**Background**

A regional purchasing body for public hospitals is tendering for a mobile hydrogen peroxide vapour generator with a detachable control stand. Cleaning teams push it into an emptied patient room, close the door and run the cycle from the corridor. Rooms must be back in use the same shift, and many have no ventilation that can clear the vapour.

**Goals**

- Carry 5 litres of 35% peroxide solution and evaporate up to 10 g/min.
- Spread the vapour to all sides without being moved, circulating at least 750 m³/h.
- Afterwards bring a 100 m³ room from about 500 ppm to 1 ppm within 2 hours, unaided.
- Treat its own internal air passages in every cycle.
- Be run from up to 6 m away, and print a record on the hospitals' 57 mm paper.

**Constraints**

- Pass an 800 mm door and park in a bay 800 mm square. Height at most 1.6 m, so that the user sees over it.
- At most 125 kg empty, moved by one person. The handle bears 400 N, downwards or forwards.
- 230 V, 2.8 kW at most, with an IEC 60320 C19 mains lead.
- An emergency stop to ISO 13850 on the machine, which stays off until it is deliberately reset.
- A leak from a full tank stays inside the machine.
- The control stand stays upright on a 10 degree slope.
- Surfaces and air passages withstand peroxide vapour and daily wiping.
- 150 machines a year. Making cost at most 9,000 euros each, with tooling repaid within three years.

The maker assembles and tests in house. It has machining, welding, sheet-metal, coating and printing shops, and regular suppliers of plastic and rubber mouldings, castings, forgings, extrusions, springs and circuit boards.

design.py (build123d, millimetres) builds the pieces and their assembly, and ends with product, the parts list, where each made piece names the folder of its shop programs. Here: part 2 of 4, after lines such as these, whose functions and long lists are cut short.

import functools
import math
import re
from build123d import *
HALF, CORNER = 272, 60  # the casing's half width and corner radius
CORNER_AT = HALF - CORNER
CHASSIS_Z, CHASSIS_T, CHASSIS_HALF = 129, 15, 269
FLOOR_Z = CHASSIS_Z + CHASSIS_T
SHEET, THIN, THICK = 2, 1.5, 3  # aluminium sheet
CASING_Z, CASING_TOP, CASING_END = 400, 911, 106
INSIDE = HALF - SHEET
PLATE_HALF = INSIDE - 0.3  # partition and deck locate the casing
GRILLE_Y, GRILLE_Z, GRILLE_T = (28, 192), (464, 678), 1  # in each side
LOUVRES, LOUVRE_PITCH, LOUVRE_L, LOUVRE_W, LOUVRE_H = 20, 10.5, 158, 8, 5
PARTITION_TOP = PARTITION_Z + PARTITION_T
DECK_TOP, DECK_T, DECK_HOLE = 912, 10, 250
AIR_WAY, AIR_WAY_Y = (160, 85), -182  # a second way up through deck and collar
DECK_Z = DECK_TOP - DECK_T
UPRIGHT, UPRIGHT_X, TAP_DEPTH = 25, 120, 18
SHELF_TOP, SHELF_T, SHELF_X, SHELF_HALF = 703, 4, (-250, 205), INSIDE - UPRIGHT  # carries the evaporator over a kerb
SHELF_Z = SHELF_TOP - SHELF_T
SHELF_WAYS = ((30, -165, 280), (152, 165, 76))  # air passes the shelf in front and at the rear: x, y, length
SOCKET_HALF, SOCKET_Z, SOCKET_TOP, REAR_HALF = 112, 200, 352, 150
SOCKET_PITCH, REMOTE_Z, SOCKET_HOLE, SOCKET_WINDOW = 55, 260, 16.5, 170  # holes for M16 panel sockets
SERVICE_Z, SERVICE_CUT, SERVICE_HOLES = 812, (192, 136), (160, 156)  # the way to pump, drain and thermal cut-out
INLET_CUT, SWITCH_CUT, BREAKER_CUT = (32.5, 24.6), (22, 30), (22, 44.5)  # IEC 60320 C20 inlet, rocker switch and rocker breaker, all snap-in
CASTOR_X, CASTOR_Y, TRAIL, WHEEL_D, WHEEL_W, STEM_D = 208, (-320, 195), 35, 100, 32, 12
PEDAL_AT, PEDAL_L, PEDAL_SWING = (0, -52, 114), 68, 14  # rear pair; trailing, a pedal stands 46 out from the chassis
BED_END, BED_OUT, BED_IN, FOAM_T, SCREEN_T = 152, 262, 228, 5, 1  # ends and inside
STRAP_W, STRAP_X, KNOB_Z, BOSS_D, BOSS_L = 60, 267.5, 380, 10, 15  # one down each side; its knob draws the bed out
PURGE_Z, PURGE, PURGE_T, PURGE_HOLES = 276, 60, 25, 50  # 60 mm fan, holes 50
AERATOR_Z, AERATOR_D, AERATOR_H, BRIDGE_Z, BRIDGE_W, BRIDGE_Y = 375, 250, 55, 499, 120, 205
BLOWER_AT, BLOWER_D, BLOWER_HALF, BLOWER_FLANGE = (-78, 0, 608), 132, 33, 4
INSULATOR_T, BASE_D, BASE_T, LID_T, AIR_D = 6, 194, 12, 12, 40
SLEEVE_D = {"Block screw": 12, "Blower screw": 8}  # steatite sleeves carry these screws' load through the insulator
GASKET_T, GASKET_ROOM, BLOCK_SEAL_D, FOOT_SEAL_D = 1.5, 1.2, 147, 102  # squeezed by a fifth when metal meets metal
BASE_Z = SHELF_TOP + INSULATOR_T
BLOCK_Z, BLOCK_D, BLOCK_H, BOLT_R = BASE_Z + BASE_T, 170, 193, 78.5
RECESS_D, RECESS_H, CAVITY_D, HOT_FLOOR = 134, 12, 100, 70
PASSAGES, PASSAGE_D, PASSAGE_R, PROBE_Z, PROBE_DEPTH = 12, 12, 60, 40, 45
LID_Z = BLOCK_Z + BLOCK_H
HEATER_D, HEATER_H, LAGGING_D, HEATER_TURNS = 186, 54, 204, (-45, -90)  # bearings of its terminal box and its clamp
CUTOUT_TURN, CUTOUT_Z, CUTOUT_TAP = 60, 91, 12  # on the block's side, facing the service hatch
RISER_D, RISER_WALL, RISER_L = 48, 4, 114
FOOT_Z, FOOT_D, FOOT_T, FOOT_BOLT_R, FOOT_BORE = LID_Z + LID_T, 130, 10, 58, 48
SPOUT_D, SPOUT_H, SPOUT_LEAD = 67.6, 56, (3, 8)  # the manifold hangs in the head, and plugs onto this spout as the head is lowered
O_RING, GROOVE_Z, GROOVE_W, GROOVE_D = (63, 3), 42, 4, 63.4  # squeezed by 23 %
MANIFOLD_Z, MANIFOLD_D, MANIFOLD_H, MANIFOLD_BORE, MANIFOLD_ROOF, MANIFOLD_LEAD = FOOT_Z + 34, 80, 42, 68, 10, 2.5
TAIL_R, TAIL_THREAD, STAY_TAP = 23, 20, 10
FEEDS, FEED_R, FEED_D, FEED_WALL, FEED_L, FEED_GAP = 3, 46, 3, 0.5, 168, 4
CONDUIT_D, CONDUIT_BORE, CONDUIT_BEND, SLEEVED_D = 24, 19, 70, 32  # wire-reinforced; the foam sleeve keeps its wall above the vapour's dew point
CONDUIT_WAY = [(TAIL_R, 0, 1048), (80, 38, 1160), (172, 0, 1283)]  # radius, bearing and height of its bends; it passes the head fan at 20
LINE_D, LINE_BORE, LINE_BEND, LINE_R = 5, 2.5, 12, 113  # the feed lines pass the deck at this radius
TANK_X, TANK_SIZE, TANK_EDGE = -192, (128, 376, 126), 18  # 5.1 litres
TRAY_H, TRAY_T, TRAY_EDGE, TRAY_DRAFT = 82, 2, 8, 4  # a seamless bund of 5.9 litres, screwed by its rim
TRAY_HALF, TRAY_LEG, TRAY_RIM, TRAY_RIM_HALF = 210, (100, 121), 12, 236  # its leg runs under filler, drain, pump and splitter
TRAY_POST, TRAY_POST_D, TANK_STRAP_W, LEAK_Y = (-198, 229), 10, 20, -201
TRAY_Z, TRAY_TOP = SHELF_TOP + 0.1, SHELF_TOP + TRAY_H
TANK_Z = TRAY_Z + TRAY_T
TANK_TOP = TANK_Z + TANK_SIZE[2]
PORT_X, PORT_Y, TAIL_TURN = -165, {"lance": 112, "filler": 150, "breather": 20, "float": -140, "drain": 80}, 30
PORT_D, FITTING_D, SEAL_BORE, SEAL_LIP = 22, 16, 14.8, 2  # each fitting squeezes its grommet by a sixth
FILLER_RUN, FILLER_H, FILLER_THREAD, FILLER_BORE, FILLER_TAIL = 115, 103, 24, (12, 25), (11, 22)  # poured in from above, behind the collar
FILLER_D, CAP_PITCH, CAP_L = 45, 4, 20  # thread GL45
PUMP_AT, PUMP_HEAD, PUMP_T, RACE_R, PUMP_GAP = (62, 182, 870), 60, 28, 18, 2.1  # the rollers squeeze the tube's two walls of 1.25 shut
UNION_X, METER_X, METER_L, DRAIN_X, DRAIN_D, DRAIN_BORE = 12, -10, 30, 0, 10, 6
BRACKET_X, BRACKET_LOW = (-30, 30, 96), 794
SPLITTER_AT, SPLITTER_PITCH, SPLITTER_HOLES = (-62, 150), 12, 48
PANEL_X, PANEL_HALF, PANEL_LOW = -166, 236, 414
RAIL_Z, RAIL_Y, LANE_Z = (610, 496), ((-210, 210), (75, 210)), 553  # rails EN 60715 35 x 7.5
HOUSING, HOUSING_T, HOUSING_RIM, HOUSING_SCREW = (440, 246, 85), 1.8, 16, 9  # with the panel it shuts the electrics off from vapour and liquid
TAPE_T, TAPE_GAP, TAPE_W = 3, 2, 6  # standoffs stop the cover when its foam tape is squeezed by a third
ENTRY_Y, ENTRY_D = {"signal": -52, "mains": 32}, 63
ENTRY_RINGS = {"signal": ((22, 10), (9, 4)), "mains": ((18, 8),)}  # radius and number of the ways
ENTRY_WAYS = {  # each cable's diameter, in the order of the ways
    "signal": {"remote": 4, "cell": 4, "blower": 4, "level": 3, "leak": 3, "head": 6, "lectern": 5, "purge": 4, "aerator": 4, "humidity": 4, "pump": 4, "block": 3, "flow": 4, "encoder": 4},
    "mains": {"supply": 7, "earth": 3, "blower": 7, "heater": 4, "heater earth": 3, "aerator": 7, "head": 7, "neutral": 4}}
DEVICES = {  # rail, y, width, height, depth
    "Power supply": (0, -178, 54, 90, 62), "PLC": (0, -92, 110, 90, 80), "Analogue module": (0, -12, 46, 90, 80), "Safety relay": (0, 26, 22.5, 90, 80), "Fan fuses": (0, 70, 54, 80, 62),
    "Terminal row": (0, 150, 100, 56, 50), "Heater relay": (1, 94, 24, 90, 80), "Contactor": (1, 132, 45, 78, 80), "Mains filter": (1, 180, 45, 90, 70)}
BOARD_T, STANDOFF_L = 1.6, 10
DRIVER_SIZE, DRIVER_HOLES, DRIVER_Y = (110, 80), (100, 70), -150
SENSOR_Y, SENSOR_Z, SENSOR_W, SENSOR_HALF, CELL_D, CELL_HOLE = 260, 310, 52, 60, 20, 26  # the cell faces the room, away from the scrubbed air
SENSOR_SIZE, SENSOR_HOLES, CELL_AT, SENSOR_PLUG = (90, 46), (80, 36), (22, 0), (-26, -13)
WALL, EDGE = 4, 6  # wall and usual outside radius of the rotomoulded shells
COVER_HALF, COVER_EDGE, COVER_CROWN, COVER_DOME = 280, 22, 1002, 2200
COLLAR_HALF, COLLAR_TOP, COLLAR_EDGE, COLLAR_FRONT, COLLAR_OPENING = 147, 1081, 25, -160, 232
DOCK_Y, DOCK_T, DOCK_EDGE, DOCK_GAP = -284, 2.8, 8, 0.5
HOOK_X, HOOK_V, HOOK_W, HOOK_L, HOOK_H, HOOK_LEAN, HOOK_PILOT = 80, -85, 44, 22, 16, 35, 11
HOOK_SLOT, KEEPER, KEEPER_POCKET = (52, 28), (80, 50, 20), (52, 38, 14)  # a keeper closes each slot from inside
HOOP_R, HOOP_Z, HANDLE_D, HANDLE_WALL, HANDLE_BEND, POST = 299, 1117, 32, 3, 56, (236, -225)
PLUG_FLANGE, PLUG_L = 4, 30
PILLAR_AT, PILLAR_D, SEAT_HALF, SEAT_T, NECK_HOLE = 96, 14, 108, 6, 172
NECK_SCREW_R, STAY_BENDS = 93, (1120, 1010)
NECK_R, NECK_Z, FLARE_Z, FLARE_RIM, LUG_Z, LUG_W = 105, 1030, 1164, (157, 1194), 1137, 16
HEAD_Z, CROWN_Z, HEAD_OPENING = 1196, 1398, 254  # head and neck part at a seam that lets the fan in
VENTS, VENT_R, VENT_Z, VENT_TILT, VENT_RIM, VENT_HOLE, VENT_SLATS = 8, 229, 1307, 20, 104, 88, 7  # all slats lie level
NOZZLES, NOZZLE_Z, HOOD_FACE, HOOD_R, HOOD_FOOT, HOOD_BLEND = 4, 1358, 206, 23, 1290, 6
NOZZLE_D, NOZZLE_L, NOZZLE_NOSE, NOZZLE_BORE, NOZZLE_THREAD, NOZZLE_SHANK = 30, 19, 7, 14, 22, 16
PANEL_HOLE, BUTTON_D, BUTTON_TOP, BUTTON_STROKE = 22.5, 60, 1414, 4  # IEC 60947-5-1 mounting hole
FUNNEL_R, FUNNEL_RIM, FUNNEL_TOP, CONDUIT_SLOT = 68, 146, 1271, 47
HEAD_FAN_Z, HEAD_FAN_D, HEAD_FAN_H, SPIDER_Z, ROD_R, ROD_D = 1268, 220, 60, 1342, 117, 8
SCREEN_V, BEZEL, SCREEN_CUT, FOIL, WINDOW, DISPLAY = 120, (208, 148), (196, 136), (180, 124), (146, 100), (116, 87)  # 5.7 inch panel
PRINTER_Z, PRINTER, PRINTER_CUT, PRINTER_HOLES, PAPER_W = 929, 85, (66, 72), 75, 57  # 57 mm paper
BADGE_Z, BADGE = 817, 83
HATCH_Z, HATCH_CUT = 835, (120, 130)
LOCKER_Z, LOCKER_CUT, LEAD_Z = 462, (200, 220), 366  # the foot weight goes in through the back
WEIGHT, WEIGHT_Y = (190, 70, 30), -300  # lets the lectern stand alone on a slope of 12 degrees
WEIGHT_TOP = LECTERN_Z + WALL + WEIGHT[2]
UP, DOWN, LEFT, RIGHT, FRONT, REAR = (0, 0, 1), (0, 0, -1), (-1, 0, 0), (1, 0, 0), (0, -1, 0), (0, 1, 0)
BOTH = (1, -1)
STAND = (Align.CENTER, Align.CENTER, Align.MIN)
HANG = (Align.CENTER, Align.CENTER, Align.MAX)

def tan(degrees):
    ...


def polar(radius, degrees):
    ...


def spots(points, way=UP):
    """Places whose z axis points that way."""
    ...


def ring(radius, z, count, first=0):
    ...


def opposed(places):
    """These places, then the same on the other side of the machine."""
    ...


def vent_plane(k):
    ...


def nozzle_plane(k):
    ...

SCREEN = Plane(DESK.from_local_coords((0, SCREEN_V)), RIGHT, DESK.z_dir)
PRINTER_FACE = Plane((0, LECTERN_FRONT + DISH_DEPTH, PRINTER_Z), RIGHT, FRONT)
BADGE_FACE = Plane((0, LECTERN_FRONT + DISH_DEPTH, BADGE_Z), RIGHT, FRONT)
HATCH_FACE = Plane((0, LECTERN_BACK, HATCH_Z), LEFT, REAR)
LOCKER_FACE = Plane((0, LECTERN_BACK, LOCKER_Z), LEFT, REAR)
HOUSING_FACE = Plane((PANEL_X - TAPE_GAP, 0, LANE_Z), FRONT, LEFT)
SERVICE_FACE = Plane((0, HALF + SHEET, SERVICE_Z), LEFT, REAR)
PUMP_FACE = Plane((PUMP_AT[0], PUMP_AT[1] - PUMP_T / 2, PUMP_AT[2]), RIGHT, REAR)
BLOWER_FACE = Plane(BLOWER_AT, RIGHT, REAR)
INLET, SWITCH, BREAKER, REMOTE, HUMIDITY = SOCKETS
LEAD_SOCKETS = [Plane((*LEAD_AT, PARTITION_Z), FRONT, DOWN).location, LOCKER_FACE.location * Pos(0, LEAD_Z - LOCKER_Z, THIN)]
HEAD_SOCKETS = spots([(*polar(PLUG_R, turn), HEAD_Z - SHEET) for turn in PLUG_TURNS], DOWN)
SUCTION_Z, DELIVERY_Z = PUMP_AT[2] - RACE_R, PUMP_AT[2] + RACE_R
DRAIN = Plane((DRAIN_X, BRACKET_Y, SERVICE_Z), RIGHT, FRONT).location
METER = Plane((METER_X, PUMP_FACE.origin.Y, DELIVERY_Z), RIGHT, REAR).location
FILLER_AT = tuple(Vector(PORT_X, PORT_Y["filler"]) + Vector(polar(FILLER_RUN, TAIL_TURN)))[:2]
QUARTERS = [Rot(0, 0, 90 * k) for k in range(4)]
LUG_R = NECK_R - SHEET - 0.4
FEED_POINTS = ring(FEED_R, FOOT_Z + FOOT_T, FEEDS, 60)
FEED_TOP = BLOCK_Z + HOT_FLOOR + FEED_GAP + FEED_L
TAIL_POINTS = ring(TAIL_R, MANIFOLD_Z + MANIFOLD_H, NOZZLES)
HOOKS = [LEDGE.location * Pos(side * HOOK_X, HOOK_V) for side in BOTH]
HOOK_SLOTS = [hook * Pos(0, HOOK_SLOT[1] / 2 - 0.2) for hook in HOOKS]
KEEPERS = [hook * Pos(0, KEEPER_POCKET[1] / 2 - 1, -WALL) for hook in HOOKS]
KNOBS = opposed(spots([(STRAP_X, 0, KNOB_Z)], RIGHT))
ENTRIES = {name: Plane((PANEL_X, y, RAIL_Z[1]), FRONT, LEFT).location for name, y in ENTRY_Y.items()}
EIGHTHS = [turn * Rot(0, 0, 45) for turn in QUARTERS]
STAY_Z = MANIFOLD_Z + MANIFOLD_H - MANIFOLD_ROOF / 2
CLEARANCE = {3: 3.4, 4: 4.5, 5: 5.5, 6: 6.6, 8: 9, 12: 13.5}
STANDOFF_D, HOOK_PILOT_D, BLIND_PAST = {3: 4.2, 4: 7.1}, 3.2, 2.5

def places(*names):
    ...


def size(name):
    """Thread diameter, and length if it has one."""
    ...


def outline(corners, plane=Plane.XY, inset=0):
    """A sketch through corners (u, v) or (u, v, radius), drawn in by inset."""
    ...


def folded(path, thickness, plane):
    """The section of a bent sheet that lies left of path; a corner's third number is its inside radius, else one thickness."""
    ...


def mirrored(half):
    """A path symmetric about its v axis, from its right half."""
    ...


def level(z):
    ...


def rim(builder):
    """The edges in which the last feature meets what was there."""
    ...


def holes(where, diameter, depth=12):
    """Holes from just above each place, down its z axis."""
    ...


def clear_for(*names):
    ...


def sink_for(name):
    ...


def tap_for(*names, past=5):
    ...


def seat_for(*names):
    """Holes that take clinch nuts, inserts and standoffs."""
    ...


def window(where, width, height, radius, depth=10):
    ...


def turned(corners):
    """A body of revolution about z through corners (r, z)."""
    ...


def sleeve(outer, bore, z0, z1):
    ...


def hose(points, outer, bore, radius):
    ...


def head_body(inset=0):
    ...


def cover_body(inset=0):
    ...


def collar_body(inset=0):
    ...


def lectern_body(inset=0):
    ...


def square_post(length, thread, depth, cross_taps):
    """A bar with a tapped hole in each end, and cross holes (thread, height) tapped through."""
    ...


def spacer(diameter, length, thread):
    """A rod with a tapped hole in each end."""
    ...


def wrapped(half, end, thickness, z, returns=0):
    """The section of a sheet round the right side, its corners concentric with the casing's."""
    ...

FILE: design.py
def make_bed_boss():
    shoulder = BED_OUT - STRAP_X
    return turned([(0, -BOSS_L), (BOSS_D / 2, -BOSS_L), (BOSS_D / 2, shoulder), (6, shoulder), (6, 0), (3, 0), (3, 2.5 - BOSS_L), (0, 2.5 - BOSS_L)])


STRAP_FACE = Plane((STRAP_X, 0, (CHASSIS_Z + CASING_Z - 1) / 2), REAR, RIGHT)


def make_strap():
    with BuildPart() as strap:
        with BuildSketch(STRAP_FACE):
            RectangleRounded(STRAP_W, CASING_Z - 1 - CHASSIS_Z, 2)
        extrude(amount=SHEET)
        clear_for("Strap screw")
        holes([KNOBS[0] * Pos(0, 0, SHEET)], 8)
    return strap.part


# ======== Upper frame ========
def make_upright():
    return square_post(DECK_Z - PARTITION_TOP, 6, TAP_DEPTH, UPRIGHT_TAPS)


UPRIGHT_TAPS = sorted({(size(name)[0], round(place.position.Z) - PARTITION_TOP) for name in ("Casing screw", "Rear screw", "Shelf screw") for place in places(name)})


def make_shelf():
    with BuildPart() as shelf:
        section = folded(mirrored([(SHELF_HALF, SHELF_TOP), (SHELF_HALF, SHELF_Z - 30)])[::-1], SHELF_T, Plane.YZ.offset(SHELF_X[0]))
        extrude(section, SHELF_X[1] - SHELF_X[0], dir=RIGHT)
        holes([Pos(0, 0, SHELF_TOP)], AIR_D)
        for x, y, length in SHELF_WAYS:
            window([Pos(x, y, SHELF_TOP)], length, 100, 20)
        clear_for("Shelf screw", "Block screw", "Blower screw", "Tray post screw")
    return shelf.part


def make_deck():
    with BuildPart() as deck:
        with BuildSketch(level(DECK_Z)):
            RectangleRounded(2 * PLATE_HALF, 2 * PLATE_HALF, PLATE_HALF - CORNER_AT)
            Circle(DECK_HOLE / 2, mode=Mode.SUBTRACT)
        extrude(amount=DECK_T)
        clear_for("Pillar foot screw", "Cover screw", "Collar screw", "Handle bolt")
        window([Pos(0, AIR_WAY_Y, DECK_Z)], *AIR_WAY, 20, DECK_T + 1)
        tap_for("Bracket screw", "Earth screw")
        tap_for("Splitter screw", past=8)
        holes([Pos(*FILLER_AT, DECK_TOP)], FILLER_THREAD)
        sink_for("Deck screw")
    return deck.part


def make_neck_pillar():
    return spacer(PILLAR_D, NECK_Z - SEAT_T - DECK_TOP, 6)


def make_neck_seat():
    with BuildPart() as seat:
        with BuildSketch(level(NECK_Z)):
            RectangleRounded(2 * SEAT_HALF, 2 * SEAT_HALF, SEAT_HALF - PILLAR_AT)
            Circle(NECK_HOLE / 2, mode=Mode.SUBTRACT)
        extrude(amount=-SEAT_T)
        clear_for("Pillar top screw")
        tap_for("Neck screw")
    return seat.part


# ======== Evaporator ========
def annulus(outer, bore, z, thickness):
    with BuildSketch(level(z)) as disc:
        Circle(outer / 2)
        Circle(bore / 2, mode=Mode.SUBTRACT)
    extrude(disc.sketch, thickness)


SLEEVES = {name: [Pos(place.position.X, place.position.Y, SHELF_TOP + INSULATOR_T) for place in places(name)] for name in SLEEVE_D}


def make_insulator():
    with BuildPart() as plate:
        annulus(BASE_D, AIR_D, SHELF_TOP, INSULATOR_T)
        for name, diameter in SLEEVE_D.items():
            holes(SLEEVES[name], diameter + 0.5)
    return plate.part


def make_screw_sleeve(name):
    return sleeve(SLEEVE_D[name], CLEARANCE[size(name)[0]], -INSULATOR_T, 0)


def make_base_plate():
    with BuildPart() as plate:
        annulus(BASE_D, AIR_D, BASE_Z, BASE_T)
        clear_for("Block screw")
        tap_for("Blower screw", past=BLIND_PAST)
    return plate.part


def make_block_gasket():
    with BuildPart() as gasket:
        annulus(BLOCK_SEAL_D - 1, RECESS_D, 0, GASKET_T)
    return gasket.part


PASSAGE_POINTS = ring(PASSAGE_R, BLOCK_H, PASSAGES, 15)
PROBE = spots([(BLOCK_D / 2, 0, PROBE_Z)], RIGHT)[0]
CUTOUT = Rot(0, 0, CUTOUT_TURN) * spots([(BLOCK_D / 2, 0, CUTOUT_Z)], RIGHT)[0]


def make_block():
    """Air rises through the passages, falls to the hot floor where the liquid drips, and leaves by the riser."""
    recess, seal, cavity = RECESS_D / 2, BLOCK_SEAL_D / 2, CAVITY_D / 2
    end = [(recess, RECESS_H), (recess, GASKET_ROOM), (seal, GASKET_ROOM), (seal, 0), (BLOCK_D / 2, 0)]
    with BuildPart() as block:
        revolve(outline([(0, RECESS_H), *end, *[(r, BLOCK_H - z) for r, z in end[::-1]], (cavity, BLOCK_H - RECESS_H), (cavity, HOT_FLOOR), (0, HOT_FLOOR)], Plane.XZ), Axis.Z)
        holes(spots(PASSAGE_POINTS), PASSAGE_D, BLOCK_H)
        holes(spots(ring(BOLT_R, BLOCK_H, 6, 30)) + spots(ring(BOLT_R, 0, 6, 30), DOWN), 6, TAP_DEPTH)
        holes([PROBE], 6, 12)
        holes([PROBE], 5, PROBE_DEPTH)
        holes([CUTOUT], 4, CUTOUT_TAP)
    return block.part


def make_top_plate():
    with BuildPart() as plate:
        annulus(BLOCK_D, RISER_D + 0.2, LID_Z, LID_T)
        holes(spots(FEED_POINTS), FEED_D + 0.2, FOOT_T + LID_T)
        clear_for("Lid screw")
        tap_for("Manifold screw", past=BLIND_PAST)
    return plate.part


def make_riser():
    return sleeve(RISER_D, RISER_D - 2 * RISER_WALL, 0, RISER_L)


def make_manifold_gasket():
    with BuildPart() as gasket:
        annulus(FOOT_SEAL_D - 1, FOOT_BORE, FOOT_Z, GASKET_T)
        holes(spots(FEED_POINTS), FEED_D + 0.2)
    return gasket.part


SPOUT_LINE = [(SPOUT_D / 2 - SPOUT_LEAD[0], SPOUT_H), (SPOUT_D / 2, SPOUT_H - SPOUT_LEAD[1])]


def make_manifold_foot():
    spout, root, low, high = SPOUT_D / 2, GROOVE_D / 2, GROOVE_Z - GROOVE_W / 2, GROOVE_Z + GROOVE_W / 2
    down = Pos(0, 0, -FOOT_Z)
    with BuildPart() as foot:
        revolve(outline([(FOOT_BORE / 2, SPOUT_H), *SPOUT_LINE, (spout, high), (root, high), (root, low), (spout, low), (spout, FOOT_T), (FOOT_D / 2, FOOT_T), (FOOT_D / 2, 0),
                         (FOOT_SEAL_D / 2, 0), (FOOT_SEAL_D / 2, GASKET_ROOM), (FOOT_BORE / 2, GASKET_ROOM)], Plane.XZ), Axis.Z)
        holes([down * place for place in spots(FEED_POINTS)], 6)
        holes([down * place for place in places("Manifold screw")], CLEARANCE[5])
    return foot.part


STAY_TAPS = [Pos(0, 0, -MANIFOLD_Z) * place * Pos(0, 0, -SHEET) for place in places("Stay screw")]


def make_manifold():
    out, bore, room = MANIFOLD_D / 2, MANIFOLD_BORE / 2, MANIFOLD_H - MANIFOLD_ROOF
    with BuildPart() as manifold:
        revolve(outline([(bore, 2 * MANIFOLD_LEAD), (bore + MANIFOLD_LEAD, 0), (out, 0), (out, MANIFOLD_H, 1), (0, MANIFOLD_H), (0, room), (bore, room)], Plane.XZ), Axis.Z)
        holes([Pos(0, 0, -MANIFOLD_Z) * place for place in spots(TAIL_POINTS)], TAIL_THREAD, MANIFOLD_ROOF)
        holes(STAY_TAPS, 4, STAY_TAP)
    return manifold.part


def make_feed_tube():
    return sleeve(FEED_D, FEED_D - 2 * FEED_WALL, 0, FEED_L)


# ======== Liquid side and electrics ========
@functools.cache
def tank_body(inset=0):
    with BuildPart() as tank:
        with Locations((TANK_X, 0, TANK_Z + TANK_SIZE[2] / 2)):
            Box(*[side - 2 * inset for side in TANK_SIZE])
        fillet(tank.edges(), TANK_EDGE - inset)
    return tank.part


TANK_PORTS = [Pos(PORT_X, y, TANK_TOP) for y in PORT_Y.values()]
FITTINGS = {name: port * Pos(0, 0, SEAL_LIP) * Rot(0, 0, 90 + TAIL_TURN) for name, port in zip(PORT_Y, TANK_PORTS)}
LEAK = Pos(TRAY_POST[0], LEAK_Y, TRAY_TOP + THIN)


def make_tank():
    with BuildPart() as tank:
        add(tank_body())
        add(tank_body(WALL), mode=Mode.SUBTRACT)
        holes(TANK_PORTS, PORT_D)
    return tank.part


def tray_plan(half, grow):
    """The bund's floor, or what lies round it: under the tank, and along the rear."""
    left, right, end, front = TANK_X - TANK_SIZE[0] / 2 - grow, TANK_X + TANK_SIZE[0] / 2 + grow, TRAY_LEG[0] + grow, TRAY_LEG[1] - grow
    round_out, round_in = TANK_EDGE + grow, 2 * TANK_EDGE - grow
    return [(left, -half, round_out), (right, -half, round_out), (right, front, round_in), (end, front, round_out), (end, half, round_out), (left, half, round_out)]


def tray_body(inset=0):
    with BuildPart() as tray:
        floor = outline(tray_plan(TRAY_HALF + TRAY_T - inset, TRAY_T - inset), level(TRAY_Z + inset))
        extrude(floor, amount=TRAY_TOP - TRAY_Z - inset, dir=UP, taper=-TRAY_DRAFT)
        fillet(tray.edges().group_by(Axis.Z)[0], TRAY_EDGE - inset)
    return tray.part


def make_drip_tray():
    with BuildPart() as tray:
        add(tray_body())
        extrude(outline(tray_plan(TRAY_RIM_HALF, TRAY_RIM), level(TRAY_TOP)), amount=TRAY_T, dir=DOWN)
        add(tray_body(TRAY_T), mode=Mode.SUBTRACT)
        clear_for("Tank screw")
    return tray.part


def make_tray_post():
    return spacer(TRAY_POST_D, TRAY_H - TRAY_T, 4)


def make_tank_strap():
    leg = TANK_SIZE[1] / 2 + 1.5
    with BuildPart() as strap:
        extrude(folded(mirrored([(leg, TANK_TOP), (leg, TRAY_TOP), (TRAY_RIM_HALF, TRAY_TOP)]), THIN, Plane.YZ.offset(TRAY_POST[0])), TANK_STRAP_W / 2, both=True)
        holes([LEAK], 8)
        clear_for("Tank screw")
    return strap.part


FILLER_END, FILLER_FLARE, FILLER_RELIEF = -sum(FILLER_TAIL), 6, (22, 3)
FILLER_BARB = [(CONDUIT_BORE / 2 - 0.5, FILLER_END), (CONDUIT_BORE / 2 + 1, FILLER_END + 4), (CONDUIT_BORE / 2 + 1, FILLER_END + 5)]
FILLER_FLOOR = 10 + (FILLER_BORE[1] - FILLER_BORE[0]) / 2 * tan(20)


def make_filler_neck():
    """A barbed tail for 19 mm hose, M24 x 1.5 in the deck, and a GL45 thread for the cap."""
    tail, thread, relief, (narrow, wide) = CONDUIT_BORE / 2, FILLER_THREAD / 2, FILLER_RELIEF[0] / 2, [d / 2 for d in FILLER_BORE]
    return turned([(narrow, FILLER_END), *FILLER_BARB, (tail, FILLER_END + 5), (tail, -FILLER_TAIL[0]), (thread - 1, -FILLER_TAIL[0]), (thread, 1 - FILLER_TAIL[0]),
                   (thread, -FILLER_RELIEF[1]), (relief, -FILLER_RELIEF[1]), (relief, 0), (FILLER_D / 2, 0),
                   (FILLER_D / 2, FILLER_H), (wide + FILLER_FLARE, FILLER_H), (wide, FILLER_H - 2 * FILLER_FLARE), (wide, FILLER_FLOOR), (narrow, 10)])


def make_pump_bracket():
    y, (left, step, right) = PUMP_FACE.origin.Y, BRACKET_X
    with BuildPart() as bracket:
        extrude(folded([(y, BRACKET_LOW), (y, DECK_Z), (y - 28, DECK_Z)], SHEET, Plane.YZ.offset(left)), right - left, dir=RIGHT)
        with Locations((step, y, PUMP_AT[2] - 33)):  # leaves a finger's way to the thermal cut-out
            Box(right, 10, 60, align=(Align.MIN, Align.CENTER, Align.MAX), mode=Mode.SUBTRACT)
        holes([PUMP_FACE.location], 38)
        holes([DRAIN], SOCKET_HOLE)
        clear_for("Bracket screw", "Meter screw")
        seat_for("Pump nut")
    return bracket.part


def make_electrical_panel():
    with BuildPart() as panel:
        extrude(folded([(SHELF_X[0], SHELF_Z - SHEET), (PANEL_X, SHELF_Z - SHEET), (PANEL_X, PARTITION_TOP), (PANEL_X + 28, PARTITION_TOP)], SHEET, Plane.XZ), PANEL_HALF, both=True)
        with Locations((PANEL_X, 0, PANEL_LOW)):
            Box(80, 2 * PANEL_HALF - 46, 40, align=HANG, mode=Mode.SUBTRACT)
        holes(list(ENTRIES.values()), ENTRY_D)
        clear_for("Panel screw", "Tray post screw")
        seat_for("Rail nut", "Driver standoff", "Housing standoff", "Earth stud")
    return panel.part


def housing_body(inset=0):
    with BuildPart() as body:
        with BuildSketch(HOUSING_FACE):
            RectangleRounded(HOUSING[0] - 2 * inset, HOUSING[1] - 2 * inset, 16 - inset)
        extrude(amount=HOUSING[2] - inset, taper=3)
        fillet(body.edges().group_by(Axis.X)[0], 8 - inset)
    return body.part


def make_electrical_cover():
    with BuildPart() as cover:
        add(housing_body())
        with BuildSketch(HOUSING_FACE):
            Rectangle(HOUSING[0] + 2 * HOUSING_RIM, HOUSING[1] + 2 * HOUSING_RIM)
        extrude(amount=HOUSING_T)
        fillet([edge for edge in rim(cover) if edge.center().X < HOUSING_FACE.origin.X - 1], 2)
        add(housing_body(HOUSING_T), mode=Mode.SUBTRACT)
        clear_for("Housing screw")
    return cover.part


def make_cover_tape():
    with BuildPart() as tape:
        with BuildSketch(HOUSING_FACE):
            for grow, mode in ((TAPE_W - HOUSING_T, Mode.ADD), (-HOUSING_T, Mode.SUBTRACT)):
                RectangleRounded(HOUSING[0] + 2 * grow, HOUSING[1] + 2 * grow, 16 + grow, mode=mode)
        extrude(amount=-TAPE_T)
    return tape.part


def make_sensor_holder():
    floor = SENSOR_Y - STANDOFF_L
    with BuildPart() as holder:
        extrude(folded(mirrored([(SENSOR_HALF, floor), (SENSOR_HALF, INSIDE - THIN), (SENSOR_HALF + 22, INSIDE - THIN)]), THIN, level(SENSOR_Z)), SENSOR_W / 2, both=True)
        seat_for("Sensor nut", "Sensor standoff")
    return holder.part


CELL_PINS, CELL_PIN_D = [polar(6.75, turn) for turn in (225, 135, 0)], 2.4  # sockets for a 4-series gas cell: sensing, reference, counter


def circuit_board(sides, pitch, sockets=()):
    with BuildPart() as board:
        Box(*sides, BOARD_T, align=STAND)
        with GridLocations(*pitch, 2, 2):
            Hole(1.6)
        for socket in sockets:
            holes([Pos(CELL_AT) * Pos(*socket, BOARD_T)], CELL_PIN_D)
    return board.part


def make_driver_board():
    return circuit_board(DRIVER_SIZE, DRIVER_HOLES)


def make_sensor_board():
    return circuit_board(SENSOR_SIZE, SENSOR_HOLES, CELL_PINS)


# ======== Covers ========
GRILLE_FACE = Plane((INSIDE, sum(GRILLE_Y) / 2, 0), REAR, RIGHT)
GRILLE_W, GRILLE_SPAN = GRILLE_Y[1] - GRILLE_Y[0] + 20, (PARTITION_TOP + 3, GRILLE_Z[1] + 10)
LOUVRE_Z = [sum(GRILLE_Z) / 2 + LOUVRE_PITCH * (k - (LOUVRES - 1) / 2) for k in range(LOUVRES)]
GRILLES = opposed([GRILLE_FACE.location * Pos(shift, 0, -GRILLE_T) for shift in (0, -sum(GRILLE_Y))])


def make_side_casing():
    with BuildPart() as casing:
        extrude(wrapped(HALF, CASING_END, SHEET, CASING_Z), CASING_TOP - CASING_Z, dir=UP)
        window([grille * Pos(0, sum(GRILLE_Z) / 2) for grille in GRILLES[:2]], GRILLE_Y[1] - GRILLE_Y[0], GRILLE_Z[1] - GRILLE_Z[0], 3)
        clear_for("Casing screw", "Dock screw", "Rear screw")
        seat_for("Earth stud")
    return casing.part


def louvre_hood(z):
    """A louvre's hood on the level z: open at its lower edge, and falling to its other three."""
    long, wide = LOUVRE_L / 2, LOUVRE_W / 2
    with BuildPart() as hood:
        extrude(outline([(-wide, z), (wide, z), (-wide, z + LOUVRE_H)], Plane.YZ), long, both=True)
        extrude(outline(mirrored([(long, z), (long - LOUVRE_H, z + LOUVRE_H)]), Plane.XZ), wide, both=True, mode=Mode.INTERSECT)
        with Locations((0, 0, z)):
            Box(LOUVRE_L, LOUVRE_W, GRILLE_T / 2, align=HANG)
    return hood.part


def make_grille():
    with BuildPart() as grille:
        with Locations((0, sum(GRILLE_SPAN) / 2)):
            Box(GRILLE_W, GRILLE_SPAN[1] - GRILLE_SPAN[0], GRILLE_T, align=STAND)
        with Locations(*[(0, z) for z in LOUVRE_Z]):
            add(louvre_hood(GRILLE_T))
            add(louvre_hood(0), mode=Mode.SUBTRACT)
    return grille.part


def make_rear_panel():
    with BuildPart() as panel:
        with BuildSketch(Plane((0, HALF, (CHASSIS_Z + CASING_TOP) / 2), LEFT, REAR)):
            RectangleRounded(2 * REAR_HALF, CASING_TOP - CHASSIS_Z, 5)
        extrude(amount=SHEET)
        window([SWITCH * Pos(0, (SENSOR_Z - SOCKET_Z) / 2)], SOCKET_WINDOW, SOCKET_WINDOW, 6)
        window([SERVICE_FACE.location], *SERVICE_CUT, 6)
        holes([place * Pos(0, 0, SHEET) for place in places("Casing screw")], 12)
        clear_for("Rear screw", "Rear foot screw")
        seat_for("Rear earth stud", "Service nut")
    return panel.part


def make_service_hatch():
    with BuildPart() as hatch:
        with BuildSketch(SERVICE_FACE):
            RectangleRounded(SERVICE_CUT[0] + 24, SERVICE_HOLES[1] + 20, 7)
        extrude(amount=THIN)
        clear_for("Service screw")
    return hatch.part


def dock_body(inset=0):
    deep = -HALF - DOCK_GAP - DOCK_Y
    with BuildPart() as tray:
        with BuildSketch(Plane((0, -HALF - DOCK_GAP, (CASING_Z + CASING_TOP) / 2), RIGHT, FRONT)):
            RectangleRounded(2 * (COLLAR_HALF - inset), CASING_TOP - CASING_Z - 2 * inset, DOCK_EDGE + 2 - inset)
        extrude(amount=deep - inset, taper=4)
        fillet(tray.edges().group_by(Axis.Y)[0], DOCK_EDGE - inset)
    return tray.part


def make_dock_panel():
    with BuildPart() as panel:
        add(dock_body())
        add(dock_body(DOCK_T), mode=Mode.SUBTRACT)
        holes(places("Dock screw"), CLEARANCE[5], DOCK_T + 2)
    return panel.part


POST_HOLE, NECK_OPENING = HANDLE_D + 2, 2 * NECK_R + 2
COVER_HOLES = [(side * POST[0], POST[1], POST_HOLE) for side in BOTH] + [(*FILLER_AT, FILLER_D + 2)]


def make_top_cover():
    with BuildPart() as cover:
        add(cover_body())
        add(cover_body(WALL), mode=Mode.SUBTRACT)
        for x, y, diameter in COVER_HOLES:
            holes([Pos(x, y, COVER_CROWN)], diameter, 100)
        seat_for("Cover insert")
    return cover.part


def make_collar():
    with BuildPart() as collar:
        add(collar_body())
        add(collar_body(WALL), mode=Mode.SUBTRACT)
        holes([Pos(0, 0, COLLAR_TOP)], NECK_OPENING)
        window([Pos(0, 0, DECK_TOP)], COLLAR_OPENING, COLLAR_OPENING, 20)
        window([Pos(0, AIR_WAY_Y, DECK_TOP)], *AIR_WAY, 20)
        window(HOOK_SLOTS, *HOOK_SLOT, 3, WALL + 1)
        sink_for("Keeper screw")
        seat_for("Collar insert")
    return collar.part


KEEPER_TAPS = [KEEPERS[0].inverse() * place * Pos(0, 0, -WALL) for place in places("Keeper screw")[:2]]


def make_keeper():
    with BuildPart() as keeper:
        Box(*KEEPER, align=HANG)
        window([Location()], *KEEPER_POCKET[:2], 4, KEEPER_POCKET[2])
        holes(KEEPER_TAPS, 4, KEEPER[2])
    return keeper.part


HOOP_TURN = math.degrees(math.atan2(POST[1], POST[0]) + math.acos(HOOP_R / math.hypot(*POST)))
HANDLE_Z = DECK_TOP + PLUG_FLANGE


def make_handle():
    x, y = polar(HOOP_R, HOOP_TURN)
    with BuildPart() as handle:
        with BuildLine():
            for side in BOTH:
                FilletPolyline((side * POST[0], POST[1], HANDLE_Z), (side * POST[0], POST[1], HOOP_Z), (side * x, y, HOOP_Z), radius=HANDLE_BEND)
            ThreePointArc((x, y, HOOP_Z), (0, HOOP_R, HOOP_Z), (-x, y, HOOP_Z))
        with BuildSketch(Plane((*POST, HANDLE_Z))):
            Circle(HANDLE_D / 2)
            Circle(HANDLE_D / 2 - HANDLE_WALL, mode=Mode.SUBTRACT)
        sweep()
    return handle.part


SPIGOT_R = HANDLE_D / 2 - HANDLE_WALL - 0.2
PLUG_LINE = [(6, 0), (HANDLE_D / 2, 0), (HANDLE_D / 2, PLUG_FLANGE), (SPIGOT_R, PLUG_FLANGE), (SPIGOT_R, PLUG_L - 1), (SPIGOT_R - 1, PLUG_L), (6, PLUG_L)]


def make_handle_plug():
    return turned(PLUG_LINE)


# ======== Neck and head ========
NECK_LINE = [(NECK_HOLE / 2, NECK_Z), (NECK_R, NECK_Z, 4), (NECK_R, FLARE_Z, 12), FLARE_RIM]
FUNNEL_LINE = [(FUNNEL_R - SHEET, FUNNEL_TOP), (FUNNEL_R - SHEET, HEAD_Z - SHEET, 4), (FUNNEL_RIM, HEAD_Z - SHEET)]
CONDUIT_BENDS = [Vector(*polar(radius, turn), z) for radius, turn, z in CONDUIT_WAY]
CONDUIT_RUN = CONDUIT_BENDS[2] - CONDUIT_BENDS[1]
CONDUIT_SLOTS = [turn * Pos(CONDUIT_BENDS[1] + CONDUIT_RUN * ((HEAD_Z - SHEET / 2 - CONDUIT_BENDS[1].Z) / CONDUIT_RUN.Z)) * Rot(0, 0, math.degrees(math.atan2(CONDUIT_RUN.Y, CONDUIT_RUN.X))) for turn in QUARTERS]


def make_neck():
    with BuildPart() as neck:
        revolve(folded(NECK_LINE, SHEET, Plane.XZ), Axis.Z)
        clear_for("Neck screw", "Lug screw")
        seat_for("Earth stud")
    return neck.part


def make_fan_funnel():
    with BuildPart() as funnel:
        revolve(folded(FUNNEL_LINE, SHEET, Plane.XZ), Axis.Z)
        with BuildSketch(*[Plane(slot) for slot in CONDUIT_SLOTS]):
            SlotOverall(CONDUIT_SLOT, SLEEVED_D)
        extrude(amount=SHEET, both=True, mode=Mode.SUBTRACT)
        holes(HEAD_SOCKETS, SOCKET_HOLE)
        clear_for("Head screw", "Rod foot screw")
    return funnel.part


def make_neck_lug():
    top = HEAD_Z - 2 * SHEET
    with BuildPart() as lug:
        extrude(folded([(LUG_R, LUG_Z - 9), (LUG_R, top), (143, top)], SHEET, Plane.XZ), LUG_W / 2, both=True)
        clear_for("Head screw")
        seat_for("Lug nut")
    return lug.part


def make_manifold_stay():
    top, foot = HEAD_Z - 2 * SHEET, MANIFOLD_D / 2 + SHEET
    with BuildPart() as stay:
        extrude(folded([(foot, STAY_Z - 7), (foot, STAY_BENDS[1]), (LUG_R, STAY_BENDS[0]), (LUG_R, top), (ROD_R + 7, top)], SHEET, Plane.XZ), LUG_W / 2, both=True)
        holes([EIGHTHS[0].inverse() * places(name)[0] for name in ("Stay screw", "Rod foot screw")], CLEARANCE[4])
        seat_for("Lug nut")
    return stay.part


def make_fan_rod():
    return spacer(ROD_D, SPIDER_Z - HEAD_Z, 4)


def make_fan_spider():
    with BuildPart() as spider:
        with BuildSketch(level(SPIDER_Z)):
            Circle(45)
            for turn in (45, 135):
                SlotCenterToCenter(2 * ROD_R - 12, 22, rotation=turn)
        extrude(amount=THICK)
        holes([Pos(0, 0, SPIDER_Z + THICK)], 30)
        clear_for("Rod top screw", "Head fan screw")
    return spider.part

def make_head():
    with BuildPart() as head:
        add(head_body())
        add(head_body(WALL), mode=Mode.SUBTRACT)
        holes([vent_plane(k).location for k in range(VENTS)], VENT_HOLE, WALL + 1)
        holes([nozzle_plane(k).location for k in range(NOZZLES)] + [Pos(0, 0, CROWN_Z)], PANEL_HOLE, WALL + 2)
        holes(spots([(0, 0, HEAD_Z)], DOWN), HEAD_OPENING)
        seat_for("Head insert")
    return head.part


def make_nozzle():
    """M22 x 1.5 through the hood, into its elbow."""
    thread = NOZZLE_THREAD / 2
    return turned([(NOZZLE_BORE / 2, -NOZZLE_SHANK), (thread - 1, -NOZZLE_SHANK), (thread, 1 - NOZZLE_SHANK), (thread, 0), (NOZZLE_D / 2, 0), (NOZZLE_D / 2, NOZZLE_L, NOZZLE_NOSE), (NOZZLE_BORE / 2, NOZZLE_L)])


# ======== Lectern ========
def make_lectern():
    with BuildPart() as lectern:
        add(lectern_body())
        add(lectern_body(WALL), mode=Mode.SUBTRACT)
        window([SCREEN.location], *SCREEN_CUT, 3)
        window([PRINTER_FACE.location], *PRINTER_CUT, 3)
        window([HATCH_FACE.location], *HATCH_CUT, 10)
        window([LOCKER_FACE.location], *LOCKER_CUT, 10)
        seat_for("Printer insert", "Hatch insert")
        sink_for("Weight screw")
        holes(places("Hook screw", "Badge nut"), CLEARANCE[4], WALL + 1)
    return lectern.part


def make_foot_weight():
    with BuildPart() as weight:
        with Locations((0, WEIGHT_Y, WEIGHT_TOP)):
            Box(*WEIGHT, align=HANG)
        tap_for("Weight screw", past=BLIND_PAST)
    return weight.part


HOOK_LINE = [(0, 0), (HOOK_L, 0), (HOOK_L + HOOK_H * tan(HOOK_LEAN), -HOOK_H, 1.5), (HOOK_H * tan(HOOK_LEAN), -HOOK_H, 3)]
HOOK_PILOTS = [HOOKS[0].inverse() * place * Pos(0, 0, -WALL) for place in places("Hook screw")[:2]]


def make_hook():
    with BuildPart() as hook:
        extrude(outline(HOOK_LINE, Plane.YZ), HOOK_W / 2, both=True)
        holes(HOOK_PILOTS, HOOK_PILOT_D, HOOK_PILOT)
    return hook.part


def back_plate(face, cut):
    with BuildSketch(face) as plate:
        RectangleRounded(cut[0] + 32, cut[1] + 32, 7)
    extrude(plate.sketch, THIN)
    clear_for("Hatch screw")


def make_hatch():
    with BuildPart() as hatch:
        back_plate(HATCH_FACE, HATCH_CUT)
    return hatch.part


def make_locker_plate():
    with BuildPart() as plate:
        back_plate(LOCKER_FACE, LOCKER_CUT)
        holes(LEAD_SOCKETS[1:], SOCKET_HOLE)
    return plate.part


def make_badge():
    with BuildPart() as badge:
        with BuildSketch(BADGE_FACE):
            RectangleRounded(BADGE, BADGE, 1.5)
        extrude(amount=THIN)
    return badge.part


FOIL_T, BEZEL_T = 0.5, 5


def make_front_foil():
    with BuildPart() as foil:
        with BuildSketch():
            RectangleRounded(*FOIL, 2)
            RectangleRounded(*WINDOW, 2, mode=Mode.SUBTRACT)
        extrude(amount=FOIL_T)
    return foil.part


# ======== Bought units ========
def make_castor_stem():
    return turned([(0, 110), (9, 110), (9, 123), (19, 123), (19, CHASSIS_Z), (STEM_D / 2, CHASSIS_Z), (STEM_D / 2, FLOOR_Z - 1), (0, FLOOR_Z - 1)])


AXLE = Pos(0, -TRAIL, WHEEL_D / 2) * Rot(0, 90, 0)


def make_castor_fork():
    with BuildPart() as fork:
        for z, y, across, along in ((123, -2, 43, 43), (100, -8, 46, 47), (68, -24, 39, 39), (36, -TRAIL, 25, 20)):
            with BuildSketch(level(z)), Locations((0, y)):
                Ellipse(across, along)
        loft()
        holes([Pos(0, 0, 123)], 18.1, 13.1)
        with Locations(AXLE):
            Cylinder(WHEEL_D / 2 + 3, WHEEL_W + 0.4, mode=Mode.SUBTRACT)
            Cylinder(4, WHEEL_W + 4)
    return fork.part


def make_castor_wheel():
    tread, side = WHEEL_D / 2, WHEEL_W / 2
    return turned([(4.05, -side), (12, -side), (16, 5 - side), (34, 5 - side), (38, -side), (tread, -side, 8), (tread, side, 8), (38, side), (34, side - 5), (16, side - 5), (12, side), (4.05, side)])


def make_brake_pedal():
    with BuildPart() as pedal:
        extrude(outline([(2, -3, 2), (2, 3, 2), (-30, 4), (-PEDAL_L, -3, 1.5), (-PEDAL_L, -7, 1.5), (-30, -1), (-8, -3)], Plane.YZ), 15, both=True)
    return pedal.part


def impeller(diameter, height, eye, blades, inner, hub):
    """A radial wheel that draws from below, with the rotor's bell on its back plate."""
    with BuildPart() as wheel:
        annulus(diameter, eye, 0, 2)
        annulus(diameter, hub, height - 2, 2)
        with BuildSketch(), PolarLocations((diameter + inner) / 4 - 3, blades):
            Rectangle((diameter - inner) / 2, 1.6, rotation=30)
        extrude(amount=height)
        revolve(outline([(0, 0.45 * height), (hub / 2 + 4, 0.45 * height, 8), (hub / 2 + 4, height), (hub / 2, height), (hub / 2, 0.45 * height + 6), (0, 0.45 * height + 6)], Plane.XZ), Axis.Z)
    return wheel.part


def stator(height, hub, outside):
    """The winding that stands in a wheel's bell, and the motor's case above it."""
    return [(0, 0.45 * height + 6.1), (hub / 2 - 0.1, 0.45 * height + 6.1), (hub / 2 - 0.1, height + 2), *outside]


def make_aeration_motor():
    top = BRIDGE_Z - AERATOR_Z
    with BuildPart() as motor:
        revolve(outline(stator(AERATOR_H, 100, [(60, AERATOR_H + 2), (60, 68), (73, 72), (71, top - 8, 3), (48, top - 8), (48, top), (0, top)]), Plane.XZ), Axis.Z)
        holes([Pos(0, 0, -AERATOR_Z) * place for place in places("Aeration fan screw")], 6, THICK + 14)
    return motor.part


def make_head_motor():
    top = SPIDER_Z - HEAD_FAN_Z
    with BuildPart() as motor:
        revolve(outline(stator(HEAD_FAN_H, 80, [(44, HEAD_FAN_H + 2), (44, top, 4), (0, top)]), Plane.XZ), Axis.Z)
        holes([Pos(0, 0, -HEAD_FAN_Z) * place for place in places("Head fan screw")], 4, THICK + 11)
    return motor.part


BLOWER_H = 2 * BLOWER_HALF - 10
BLOWER_WHEEL = BLOWER_FACE.location * Pos(0, 0, -BLOWER_H / 2)


def make_blower_scroll():
    mouth = SHELF_Z - BLOWER_FLANGE
    with BuildPart() as scroll:
        with Locations((-15, 0, mouth)):
            Box(90, 96, BLOWER_FLANGE, align=STAND)
        for inset, mode in ((0, Mode.ADD), (2, Mode.SUBTRACT)):
            with BuildSketch(Plane.XZ):
                with Locations((-69, 601)):
                    Circle(92 - inset)
                with Locations((-15.5, 601)):
                    Rectangle(77 - 2 * inset, SHELF_Z - 601, align=(Align.CENTER, Align.MIN))
            extrude(amount=BLOWER_HALF - inset, both=True, mode=mode)
        holes([BLOWER_FACE.location * Pos(0, 0, -BLOWER_HALF) * Rot(180, 0, 0)], 100, 3)
        with Locations(BLOWER_WHEEL):
            add(turned(stator(BLOWER_H, 64, [(42, BLOWER_H + 2), (42, BLOWER_H + 24, 4), (0, BLOWER_H + 24)])))
        holes(places("Blower screw"), CLEARANCE[4], BLOWER_FLANGE)
    return scroll.part


def make_purge_frame():
    with BuildPart() as frame:
        with BuildSketch():
            RectangleRounded(PURGE, PURGE, 4)
            Circle(PURGE / 2 - 2, mode=Mode.SUBTRACT)
            with GridLocations(PURGE_HOLES, PURGE_HOLES, 2, 2):
                Circle(2.2, mode=Mode.SUBTRACT)
        extrude(amount=PURGE_T)
        with Locations((0, 0, PURGE_T)):
            Box(PURGE - 2, 3, 3, align=HANG)
            Box(3, PURGE - 2, 3, align=HANG)
            Cylinder(13, 3, align=HANG)
            Cylinder(9, 16, align=HANG)
    return frame.part


def make_purge_wheel():
    with BuildPart() as wheel:
        revolve(outline([(0, 4), (13, 4, 2), (13, PURGE_T - 3.5), (9.05, PURGE_T - 3.5), (9.05, 8.9), (0, 8.9)], Plane.XZ), Axis.Z)
        with Locations((0, 0, 12)), PolarLocations(19, 7):
            Box(14, 13, 1, rotation=(40, 0, 0))
    return wheel.part


def make_pump_case():
    with BuildPart() as case:
        with BuildSketch():
            RectangleRounded(PUMP_HEAD, PUMP_HEAD, 4)
        extrude(amount=PUMP_T)
        Cylinder(18.5, 70, align=HANG)
        with Locations((0, 0, PUMP_T)):
            Cylinder(RACE_R + LINE_D / 2, PUMP_T - 4, align=HANG, mode=Mode.SUBTRACT)
            Cylinder(3.05, PUMP_T + 6, align=HANG, mode=Mode.SUBTRACT)
        with Locations(*[(-PUMP_HEAD / 4, side * RACE_R, PUMP_T / 2) for side in BOTH]):
            Cylinder(LINE_D / 2, PUMP_HEAD / 2, rotation=(0, 90, 0), mode=Mode.SUBTRACT)
            Box(PUMP_HEAD / 2, LINE_D - 1.5, PUMP_T, align=STAND, mode=Mode.SUBTRACT)  # the tube is pressed in from the front
        holes([PUMP_FACE.location.inverse() * place for place in places("Pump screw")], CLEARANCE[4], PUMP_T)
    return case.part


def make_pump_rotor():
    with BuildPart() as rotor:
        with Locations((0, 0, -5.9)):
            Cylinder(3, PUMP_T + 2, align=STAND)
        with Locations((0, 0, 5), (0, 0, PUMP_T - 7)):
            Cylinder(RACE_R - 3, 2, align=STAND)
        with Locations((0, 0, 7)), PolarLocations(RACE_R + LINE_D / 2 - PUMP_GAP - 5, 3):
            Cylinder(5, PUMP_T - 14, align=STAND)
    return rotor.part


HEATER_BOX, HEATER_CLAMP = [Rot(0, 0, turn) * Pos(HEATER_D / 2, 0, 2 + HEATER_H / 2) for turn in HEATER_TURNS]


def make_band_heater():
    with BuildPart() as heater:
        annulus(HEATER_D, BLOCK_D, 2, HEATER_H)
        with Locations(HEATER_BOX * Pos(8, 0)):
            Box(24, 40, 36)
        with Locations(HEATER_CLAMP * Pos(2, 0)):
            Box(14, 26, HEATER_H - 10)
            Box(40, 4, HEATER_H, mode=Mode.SUBTRACT)
        holes([PROBE * Pos(0, 0, 10)], 14)
    return heater.part


def make_lagging():
    """Grips the block, and hangs clear over the heater; slit from below for terminal box, clamp and probe."""
    bore, skirt, step = BLOCK_D / 2 - 2, HEATER_D / 2 + 1, HEATER_H + 3
    with BuildPart() as jacket:
        revolve(outline([(skirt, 0), (LAGGING_D / 2, 0), (LAGGING_D / 2, BLOCK_H), (bore, BLOCK_H), (bore, step), (skirt, step)], Plane.XZ), Axis.Z)
        for place, width in ((HEATER_BOX, 42), (HEATER_CLAMP, 28), (Pos(skirt, 0, 2 + HEATER_H / 2), 12)):
            with Locations(place * Pos(0, 0, HEATER_H / 2 - 4)):
                Box(30, width, HEATER_H, align=HANG, mode=Mode.SUBTRACT)
        holes([CUTOUT * Pos(0, 0, 20)], 20, 30)
    return jacket.part


def barbed(width, height, sheet, depth, ramp=0.05):
    """The body behind a panel, with a springy latch each side; its ramp takes up the scatter of a moulded wall."""
    Box(width - 0.2, height - 0.2, depth, align=HANG)
    edge = width / 2 - 0.1
    for side in BOTH:
        extrude(outline([(side * edge, -sheet - 0.05), (side * (edge + 0.7), -sheet - ramp), (side * edge, -sheet - 6)], Plane.XZ), height / 4, both=True)


def make_mains_inlet():
    with BuildPart() as inlet:
        barbed(*INLET_CUT, SHEET, 25)
        Box(INLET_CUT[0] + 3, INLET_CUT[1] + 4, 2.5, align=STAND)
        window([Location()], 29, 21, 3, 19)
        with Locations((-6.5, -4, -19), (6.5, -4, -19), (0, 4, -19)):
            Box(5, 2, 15, align=STAND)
    return inlet.part


def make_rocker(cut, depth):
    with BuildPart() as switch:
        barbed(*cut, SHEET, depth)
        Box(cut[0] + 3, cut[1] + 3, 2.5, align=STAND)
        extrude(outline([(-12, 2.5), (12, 2.5), (12, 8), (0, 4.5), (-12, 3.5)], Plane.YZ), 9, both=True)
    return switch.part


def make_socket():
    return turned([(0, -20), (8, -20), (8, 0), (10, 0), (10, 3), (8, 3), (8, 9), (6, 9), (6, 1), (0, 1)])


def make_plug(angled=False):
    """Its ring screws onto a socket; an angled one leads its cable away along -y."""
    with BuildPart() as plug:
        add(turned([(0, 1), (5.9, 1), (5.9, 9), (8, 9), (8, 3), (10, 3), (10, 13), (8, 13), *([(8, 26, 2), (0, 26)] if angled else [(8, 34), (5, 42), (0, 42)])]))
        if angled:
            with Locations(Pos(0, 0, 19.5) * Rot(90, 0, 0)):
                Cylinder(5.5, 26, align=STAND)
    return plug.part


def entry_ways(name):
    """Each cable's place on an entry plate."""
    points = [point for radius, count in ENTRY_RINGS[name] for point in ring(radius, 0, count)]
    return {cable: Pos(-x, y) for cable, (x, y, _) in zip(ENTRY_WAYS[name], points)}


def make_entry(name):
    """A rubber membrane that seals round each cable."""
    r = ENTRY_D / 2
    with BuildPart() as plate:
        add(turned([(0, 3), (r + 3, 3), (r + 3, 0), (r, 0), (r, -SHEET), (r + 0.8, -SHEET), (r, -SHEET - 3), (0, -SHEET - 3)]))
        for cable, place in entry_ways(name).items():
            holes([place * Pos(0, 0, 3)], ENTRY_WAYS[name][cable])
    return plate.part


def make_rail(length):
    with BuildPart() as rail:
        extrude(outline(mirrored([(13.5, 0), (13.5, 6.5), (17.5, 6.5), (17.5, 7.5), (12.5, 7.5), (12.5, 1)]), Plane.YZ), length / 2, both=True)
        holes([Pos(side * (length / 2 - 10), 0, 1) for side in BOTH], CLEARANCE[4])
    return rail.part


def rail_place(row, y):
    return Plane((PANEL_X, y, RAIL_Z[row]), FRONT, LEFT).location


def make_device(name):
    """A housing that clips on the rail, with a row of terminal screws on each shoulder."""
    _, _, width, height, depth = DEVICES[name]
    shoulder = depth - 14
    section = [(0, 7.5), (17.6, 7.5), (17.6, 6.45), (16.9, 6.45), (17.6, 3), (height / 2, 3), (height / 2, shoulder), (height / 2 - 14, shoulder), (height / 2 - 14, depth, 2)]
    with BuildPart() as device:
        extrude(outline(mirrored(section[1:]), Plane.YZ), width / 2, both=True)
        with Locations((0, 0, shoulder)), GridLocations(11, height - 14, int(width // 11), 2):
            Cylinder(2.5, 8, mode=Mode.SUBTRACT)
    return device.part


def make_grommet(hole, sheet, bore=None):
    r, inside = hole / 2, (bore or hole - 6) / 2
    return turned([(inside, SEAL_LIP), (r + 2, SEAL_LIP), (r + 2, 0), (r, 0), (r, -sheet), (r + 0.8, -sheet), (r, -sheet - 3), (inside, -sheet - 3)])


BARB = [(FITTING_D / 2 - 1, -13), (FITTING_D / 2 + 0.5, -9.2), (FITTING_D / 2, -9.2), (FITTING_D / 2, 0)]  # catches under the tank's grommet


def spigot(diameter, length):
    """The outside of a barbed hose tail, from its root."""
    r, rise = diameter / 2, 0.05 * diameter + 0.15
    return [(r, 0), (r, length - 3), (r + rise, length - 3), (r - 0.2, length)]


def make_elbow(bore, tail, reach):
    """A push-in tank fitting with its tail toward -y, and a tube that reaches down."""
    rise, body, arm = SUCTION_Z - TANK_TOP - SEAL_LIP, max(7, tail / 2 + 1), 17 + tail
    with BuildPart() as fitting:
        revolve(outline([(0, -reach), (bore / 2 + 0.9, -reach), (bore / 2 + 0.9, BARB[0][1]), *BARB, (11, 0), (11, 3), (body, 3), (body, rise + body + 1, 1), (0, rise + body + 1)], Plane.XZ), Axis.Z)
        with Locations(Pos(0, 0, rise) * Rot(90, 0, 0)):
            add(turned([(0, 0), *spigot(tail, arm), (0, arm)]))
            Cylinder(bore / 2 - 0.1, arm, align=STAND, mode=Mode.SUBTRACT)
        with Locations((0, 0, rise + bore / 2 + 1)):
            Cylinder(bore / 2, rise + reach + bore, align=HANG, mode=Mode.SUBTRACT)
    return fitting.part


def make_level_switch():
    """One float near the floor says empty, one under the roof says full."""
    return turned([(0, -118), (7, -118), (7, -94), (3, -94), (3, -34), (7, -34), (7, -18), (3, -18), (3, -13), *BARB, (11, 0), (11, 12), (0, 12)])


def make_leak_probe():
    tip = TANK_Z + 1 - LEAK.position.Z
    return turned([(0, tip), (3.5, tip + 3.5), (3.5, -THIN - 4), (4.5, -THIN - 0.05), (3.95, -THIN - 0.05), (3.95, 0), (6, 0), (6, 10), (0, 10)])


def make_filler_cap():
    r, top = FILLER_D / 2, FILLER_H + 4
    with BuildPart() as cap:
        revolve(outline([(2, FILLER_H), (r, FILLER_H), (r, top - CAP_L), (r + 4.5, top - CAP_L), (r + 4.5, top, 2), (2, top)], Plane.XZ), Axis.Z)
        with Locations((0, 0, top)), PolarLocations(r + 5.5, 18, 10):
            Cylinder(2, CAP_L - 3, align=HANG, mode=Mode.SUBTRACT)
    return cap.part


def line_tails(where, length):
    """Barbed tails for the dosing hose, each along its place's z axis."""
    with Locations(*where):
        add(turned([(0, 0), *spigot(FEED_D, length), (0, length)]))
        Cylinder(0.9, length, align=STAND, mode=Mode.SUBTRACT)


SPLITTER = Pos(*SPLITTER_AT, DELIVERY_Z)
SPLITTER_TAILS = spots([(k * SPLITTER_PITCH, 0, 0) for k in (0, -1, 1)], FRONT) + spots([(0, 0, 0)], REAR)


def make_splitter():
    top = DECK_Z - DELIVERY_Z
    with BuildPart() as splitter:
        with Locations((0, 0, top)):
            Box(3 * SPLITTER_PITCH, 12, top + 6, align=HANG)
            Box(SPLITTER_HOLES + 12, 12, 4, align=HANG)
        line_tails(SPLITTER_TAILS, 16)
        Box(2 * SPLITTER_PITCH + 3, 3, 3, mode=Mode.SUBTRACT)
        holes([SPLITTER.inverse() * place for place in places("Splitter screw")], CLEARANCE[4])
    return splitter.part


METER_TAILS = spots([(0, 0, PUMP_T / 2)], RIGHT) + spots([(0, 0, PUMP_T / 2)], LEFT)
METER_TAPS = [METER.inverse() * place * Pos(0, 0, -SHEET) for place in places("Meter screw")]


def make_flow_meter():
    with BuildPart() as meter:
        with Locations((0, 4)):
            Box(METER_L, 24, PUMP_T / 2 + 8, align=STAND)
        line_tails(METER_TAILS, METER_L / 2 + 10)
        holes(METER_TAPS, 3, 8)
    return meter.part


def make_hose_union():
    half = [*spigot(FEED_D, 7)[1:], (0.9, 7)]
    return turned(half + [(r, -z) for r, z in half[::-1]])


DRAIN_TAIL = spots([(0, 0, 14)], LEFT)[0]


def make_drain_coupling():
    """Shut until a hand pump's hose is plugged in; its tail leaves sideways."""
    with BuildPart() as coupling:
        revolve(outline([(0, -6), (5, -6), (5, -20), (8, -20), (8, 0), (11, 0), (11, 3), (7, 3), (7, 21, 2), (0, 21)], Plane.XZ), Axis.Z)
        with Locations(DRAIN_TAIL):
            add(turned([(0, 0), *spigot(DRAIN_BORE, 23), (0, 23)]))
            Cylinder(2, 23, align=STAND, mode=Mode.SUBTRACT)
    return coupling.part


def make_peroxide_cell():
    with BuildPart() as cell:
        revolve(outline([(0, BOARD_T), (CELL_D / 2, BOARD_T), (CELL_D / 2, 18, 1), (7, 18), (7, 17), (0, 17)], Plane.XZ), Axis.Z)
        with Locations(*[(*pin, BOARD_T) for pin in CELL_PINS]):
            Cylinder(0.75, 4, align=HANG)
    return cell.part


BUNDLE_R, BUNDLE_D = ROD_R + 11, 15


def make_cable_tie():
    with BuildPart() as tie:
        with BuildSketch():
            for grow, mode in ((1, Mode.ADD), (0, Mode.SUBTRACT)):
                with Locations((ROD_R, 0)):
                    Circle(ROD_D / 2 + grow, mode=mode)
                with Locations((BUNDLE_R, 0)):
                    Circle(BUNDLE_D / 2 + grow, mode=mode)
        extrude(amount=3.5)
    return tie.part


def make_lead_hook():
    with BuildPart() as hook:
        Box(40, 40, 3, align=STAND)
        extrude(outline([(-3, 3), (3, 3), (3, 42, 2), (16, 42), (16, 46), (-3, 46, 5)], Plane.YZ), 8, both=True)
    return hook.part


UNION = spots([(UNION_X, PUMP_AT[1], SUCTION_Z)], RIGHT)[0]


def make_pump_tube():
    x, y, z = PUMP_AT
    with BuildPart() as tube:
        with BuildLine() as way:
            Line(UNION.position, (x, y, SUCTION_Z))
            ThreePointArc((x, y, SUCTION_Z), (x + RACE_R, y, z), (x, y, DELIVERY_Z))
            Line((x, y, DELIVERY_Z), (METER_X + METER_L / 2 + 1, y, DELIVERY_Z))
        with BuildSketch(Plane(UNION.position, z_dir=RIGHT)):
            Circle(LINE_D / 2)
            Circle(LINE_BORE / 2, mode=Mode.SUBTRACT)
        sweep(path=way.line)
    return tube.part


def on_tail(name, out):
    """A place on a tank fitting's tail, its z axis along the tail."""
    return FITTINGS[name] * Pos(0, -out, SUCTION_Z - TANK_TOP - SEAL_LIP) * Rot(90, 0, 0)


def make_suction_hose():
    bend = on_tail("lance", (PUMP_AT[1] - PORT_Y["lance"]) / polar(1, TAIL_TURN)[1])
    return hose([on_tail("lance", 11).position, bend.position, UNION.position], LINE_D, LINE_BORE, 2 * LINE_BEND)


def make_filler_hose():
    return hose([on_tail("filler", 14).position, (*FILLER_AT, SUCTION_Z), (*FILLER_AT, DECK_TOP - FILLER_TAIL[0] - 1)], CONDUIT_D, CONDUIT_BORE, CONDUIT_D)


def make_drain_hose():
    tail = [(DRAIN * DRAIN_TAIL * Pos(0, 0, out)).position for out in (55, 9)]
    return hose([on_tail("drain", 9).position, on_tail("drain", 75).position, *tail], DRAIN_D, DRAIN_BORE, 3 * DRAIN_D)


def make_delivery_hose():
    x, y = SPLITTER_AT
    return hose([(METER_X - METER_L / 2 - 1, PUMP_AT[1], DELIVERY_Z), (x, PUMP_AT[1], DELIVERY_Z), (x, y + 7, DELIVERY_Z)], LINE_D, LINE_BORE, LINE_BEND)


def make_feed_line(k):
    """From the splitter up through the deck, round the manifold, and down onto a feed tube."""
    start, (x, y, _), top = (SPLITTER * SPLITTER_TAILS[k] * Pos(0, 0, 7)).position, FEED_POINTS[k], FEED_TOP + LINE_BEND + 1
    rise = start.X, math.sqrt(LINE_R ** 2 - start.X ** 2)
    round_about = [(*polar(72, turn), top) for turn in (50, -10)] * (k == 2)
    return hose([start, (*rise, DELIVERY_Z), (*rise, top), *round_about, (x, y, top), (x, y, FEED_TOP - 8)], LINE_D, LINE_BORE, LINE_BEND)
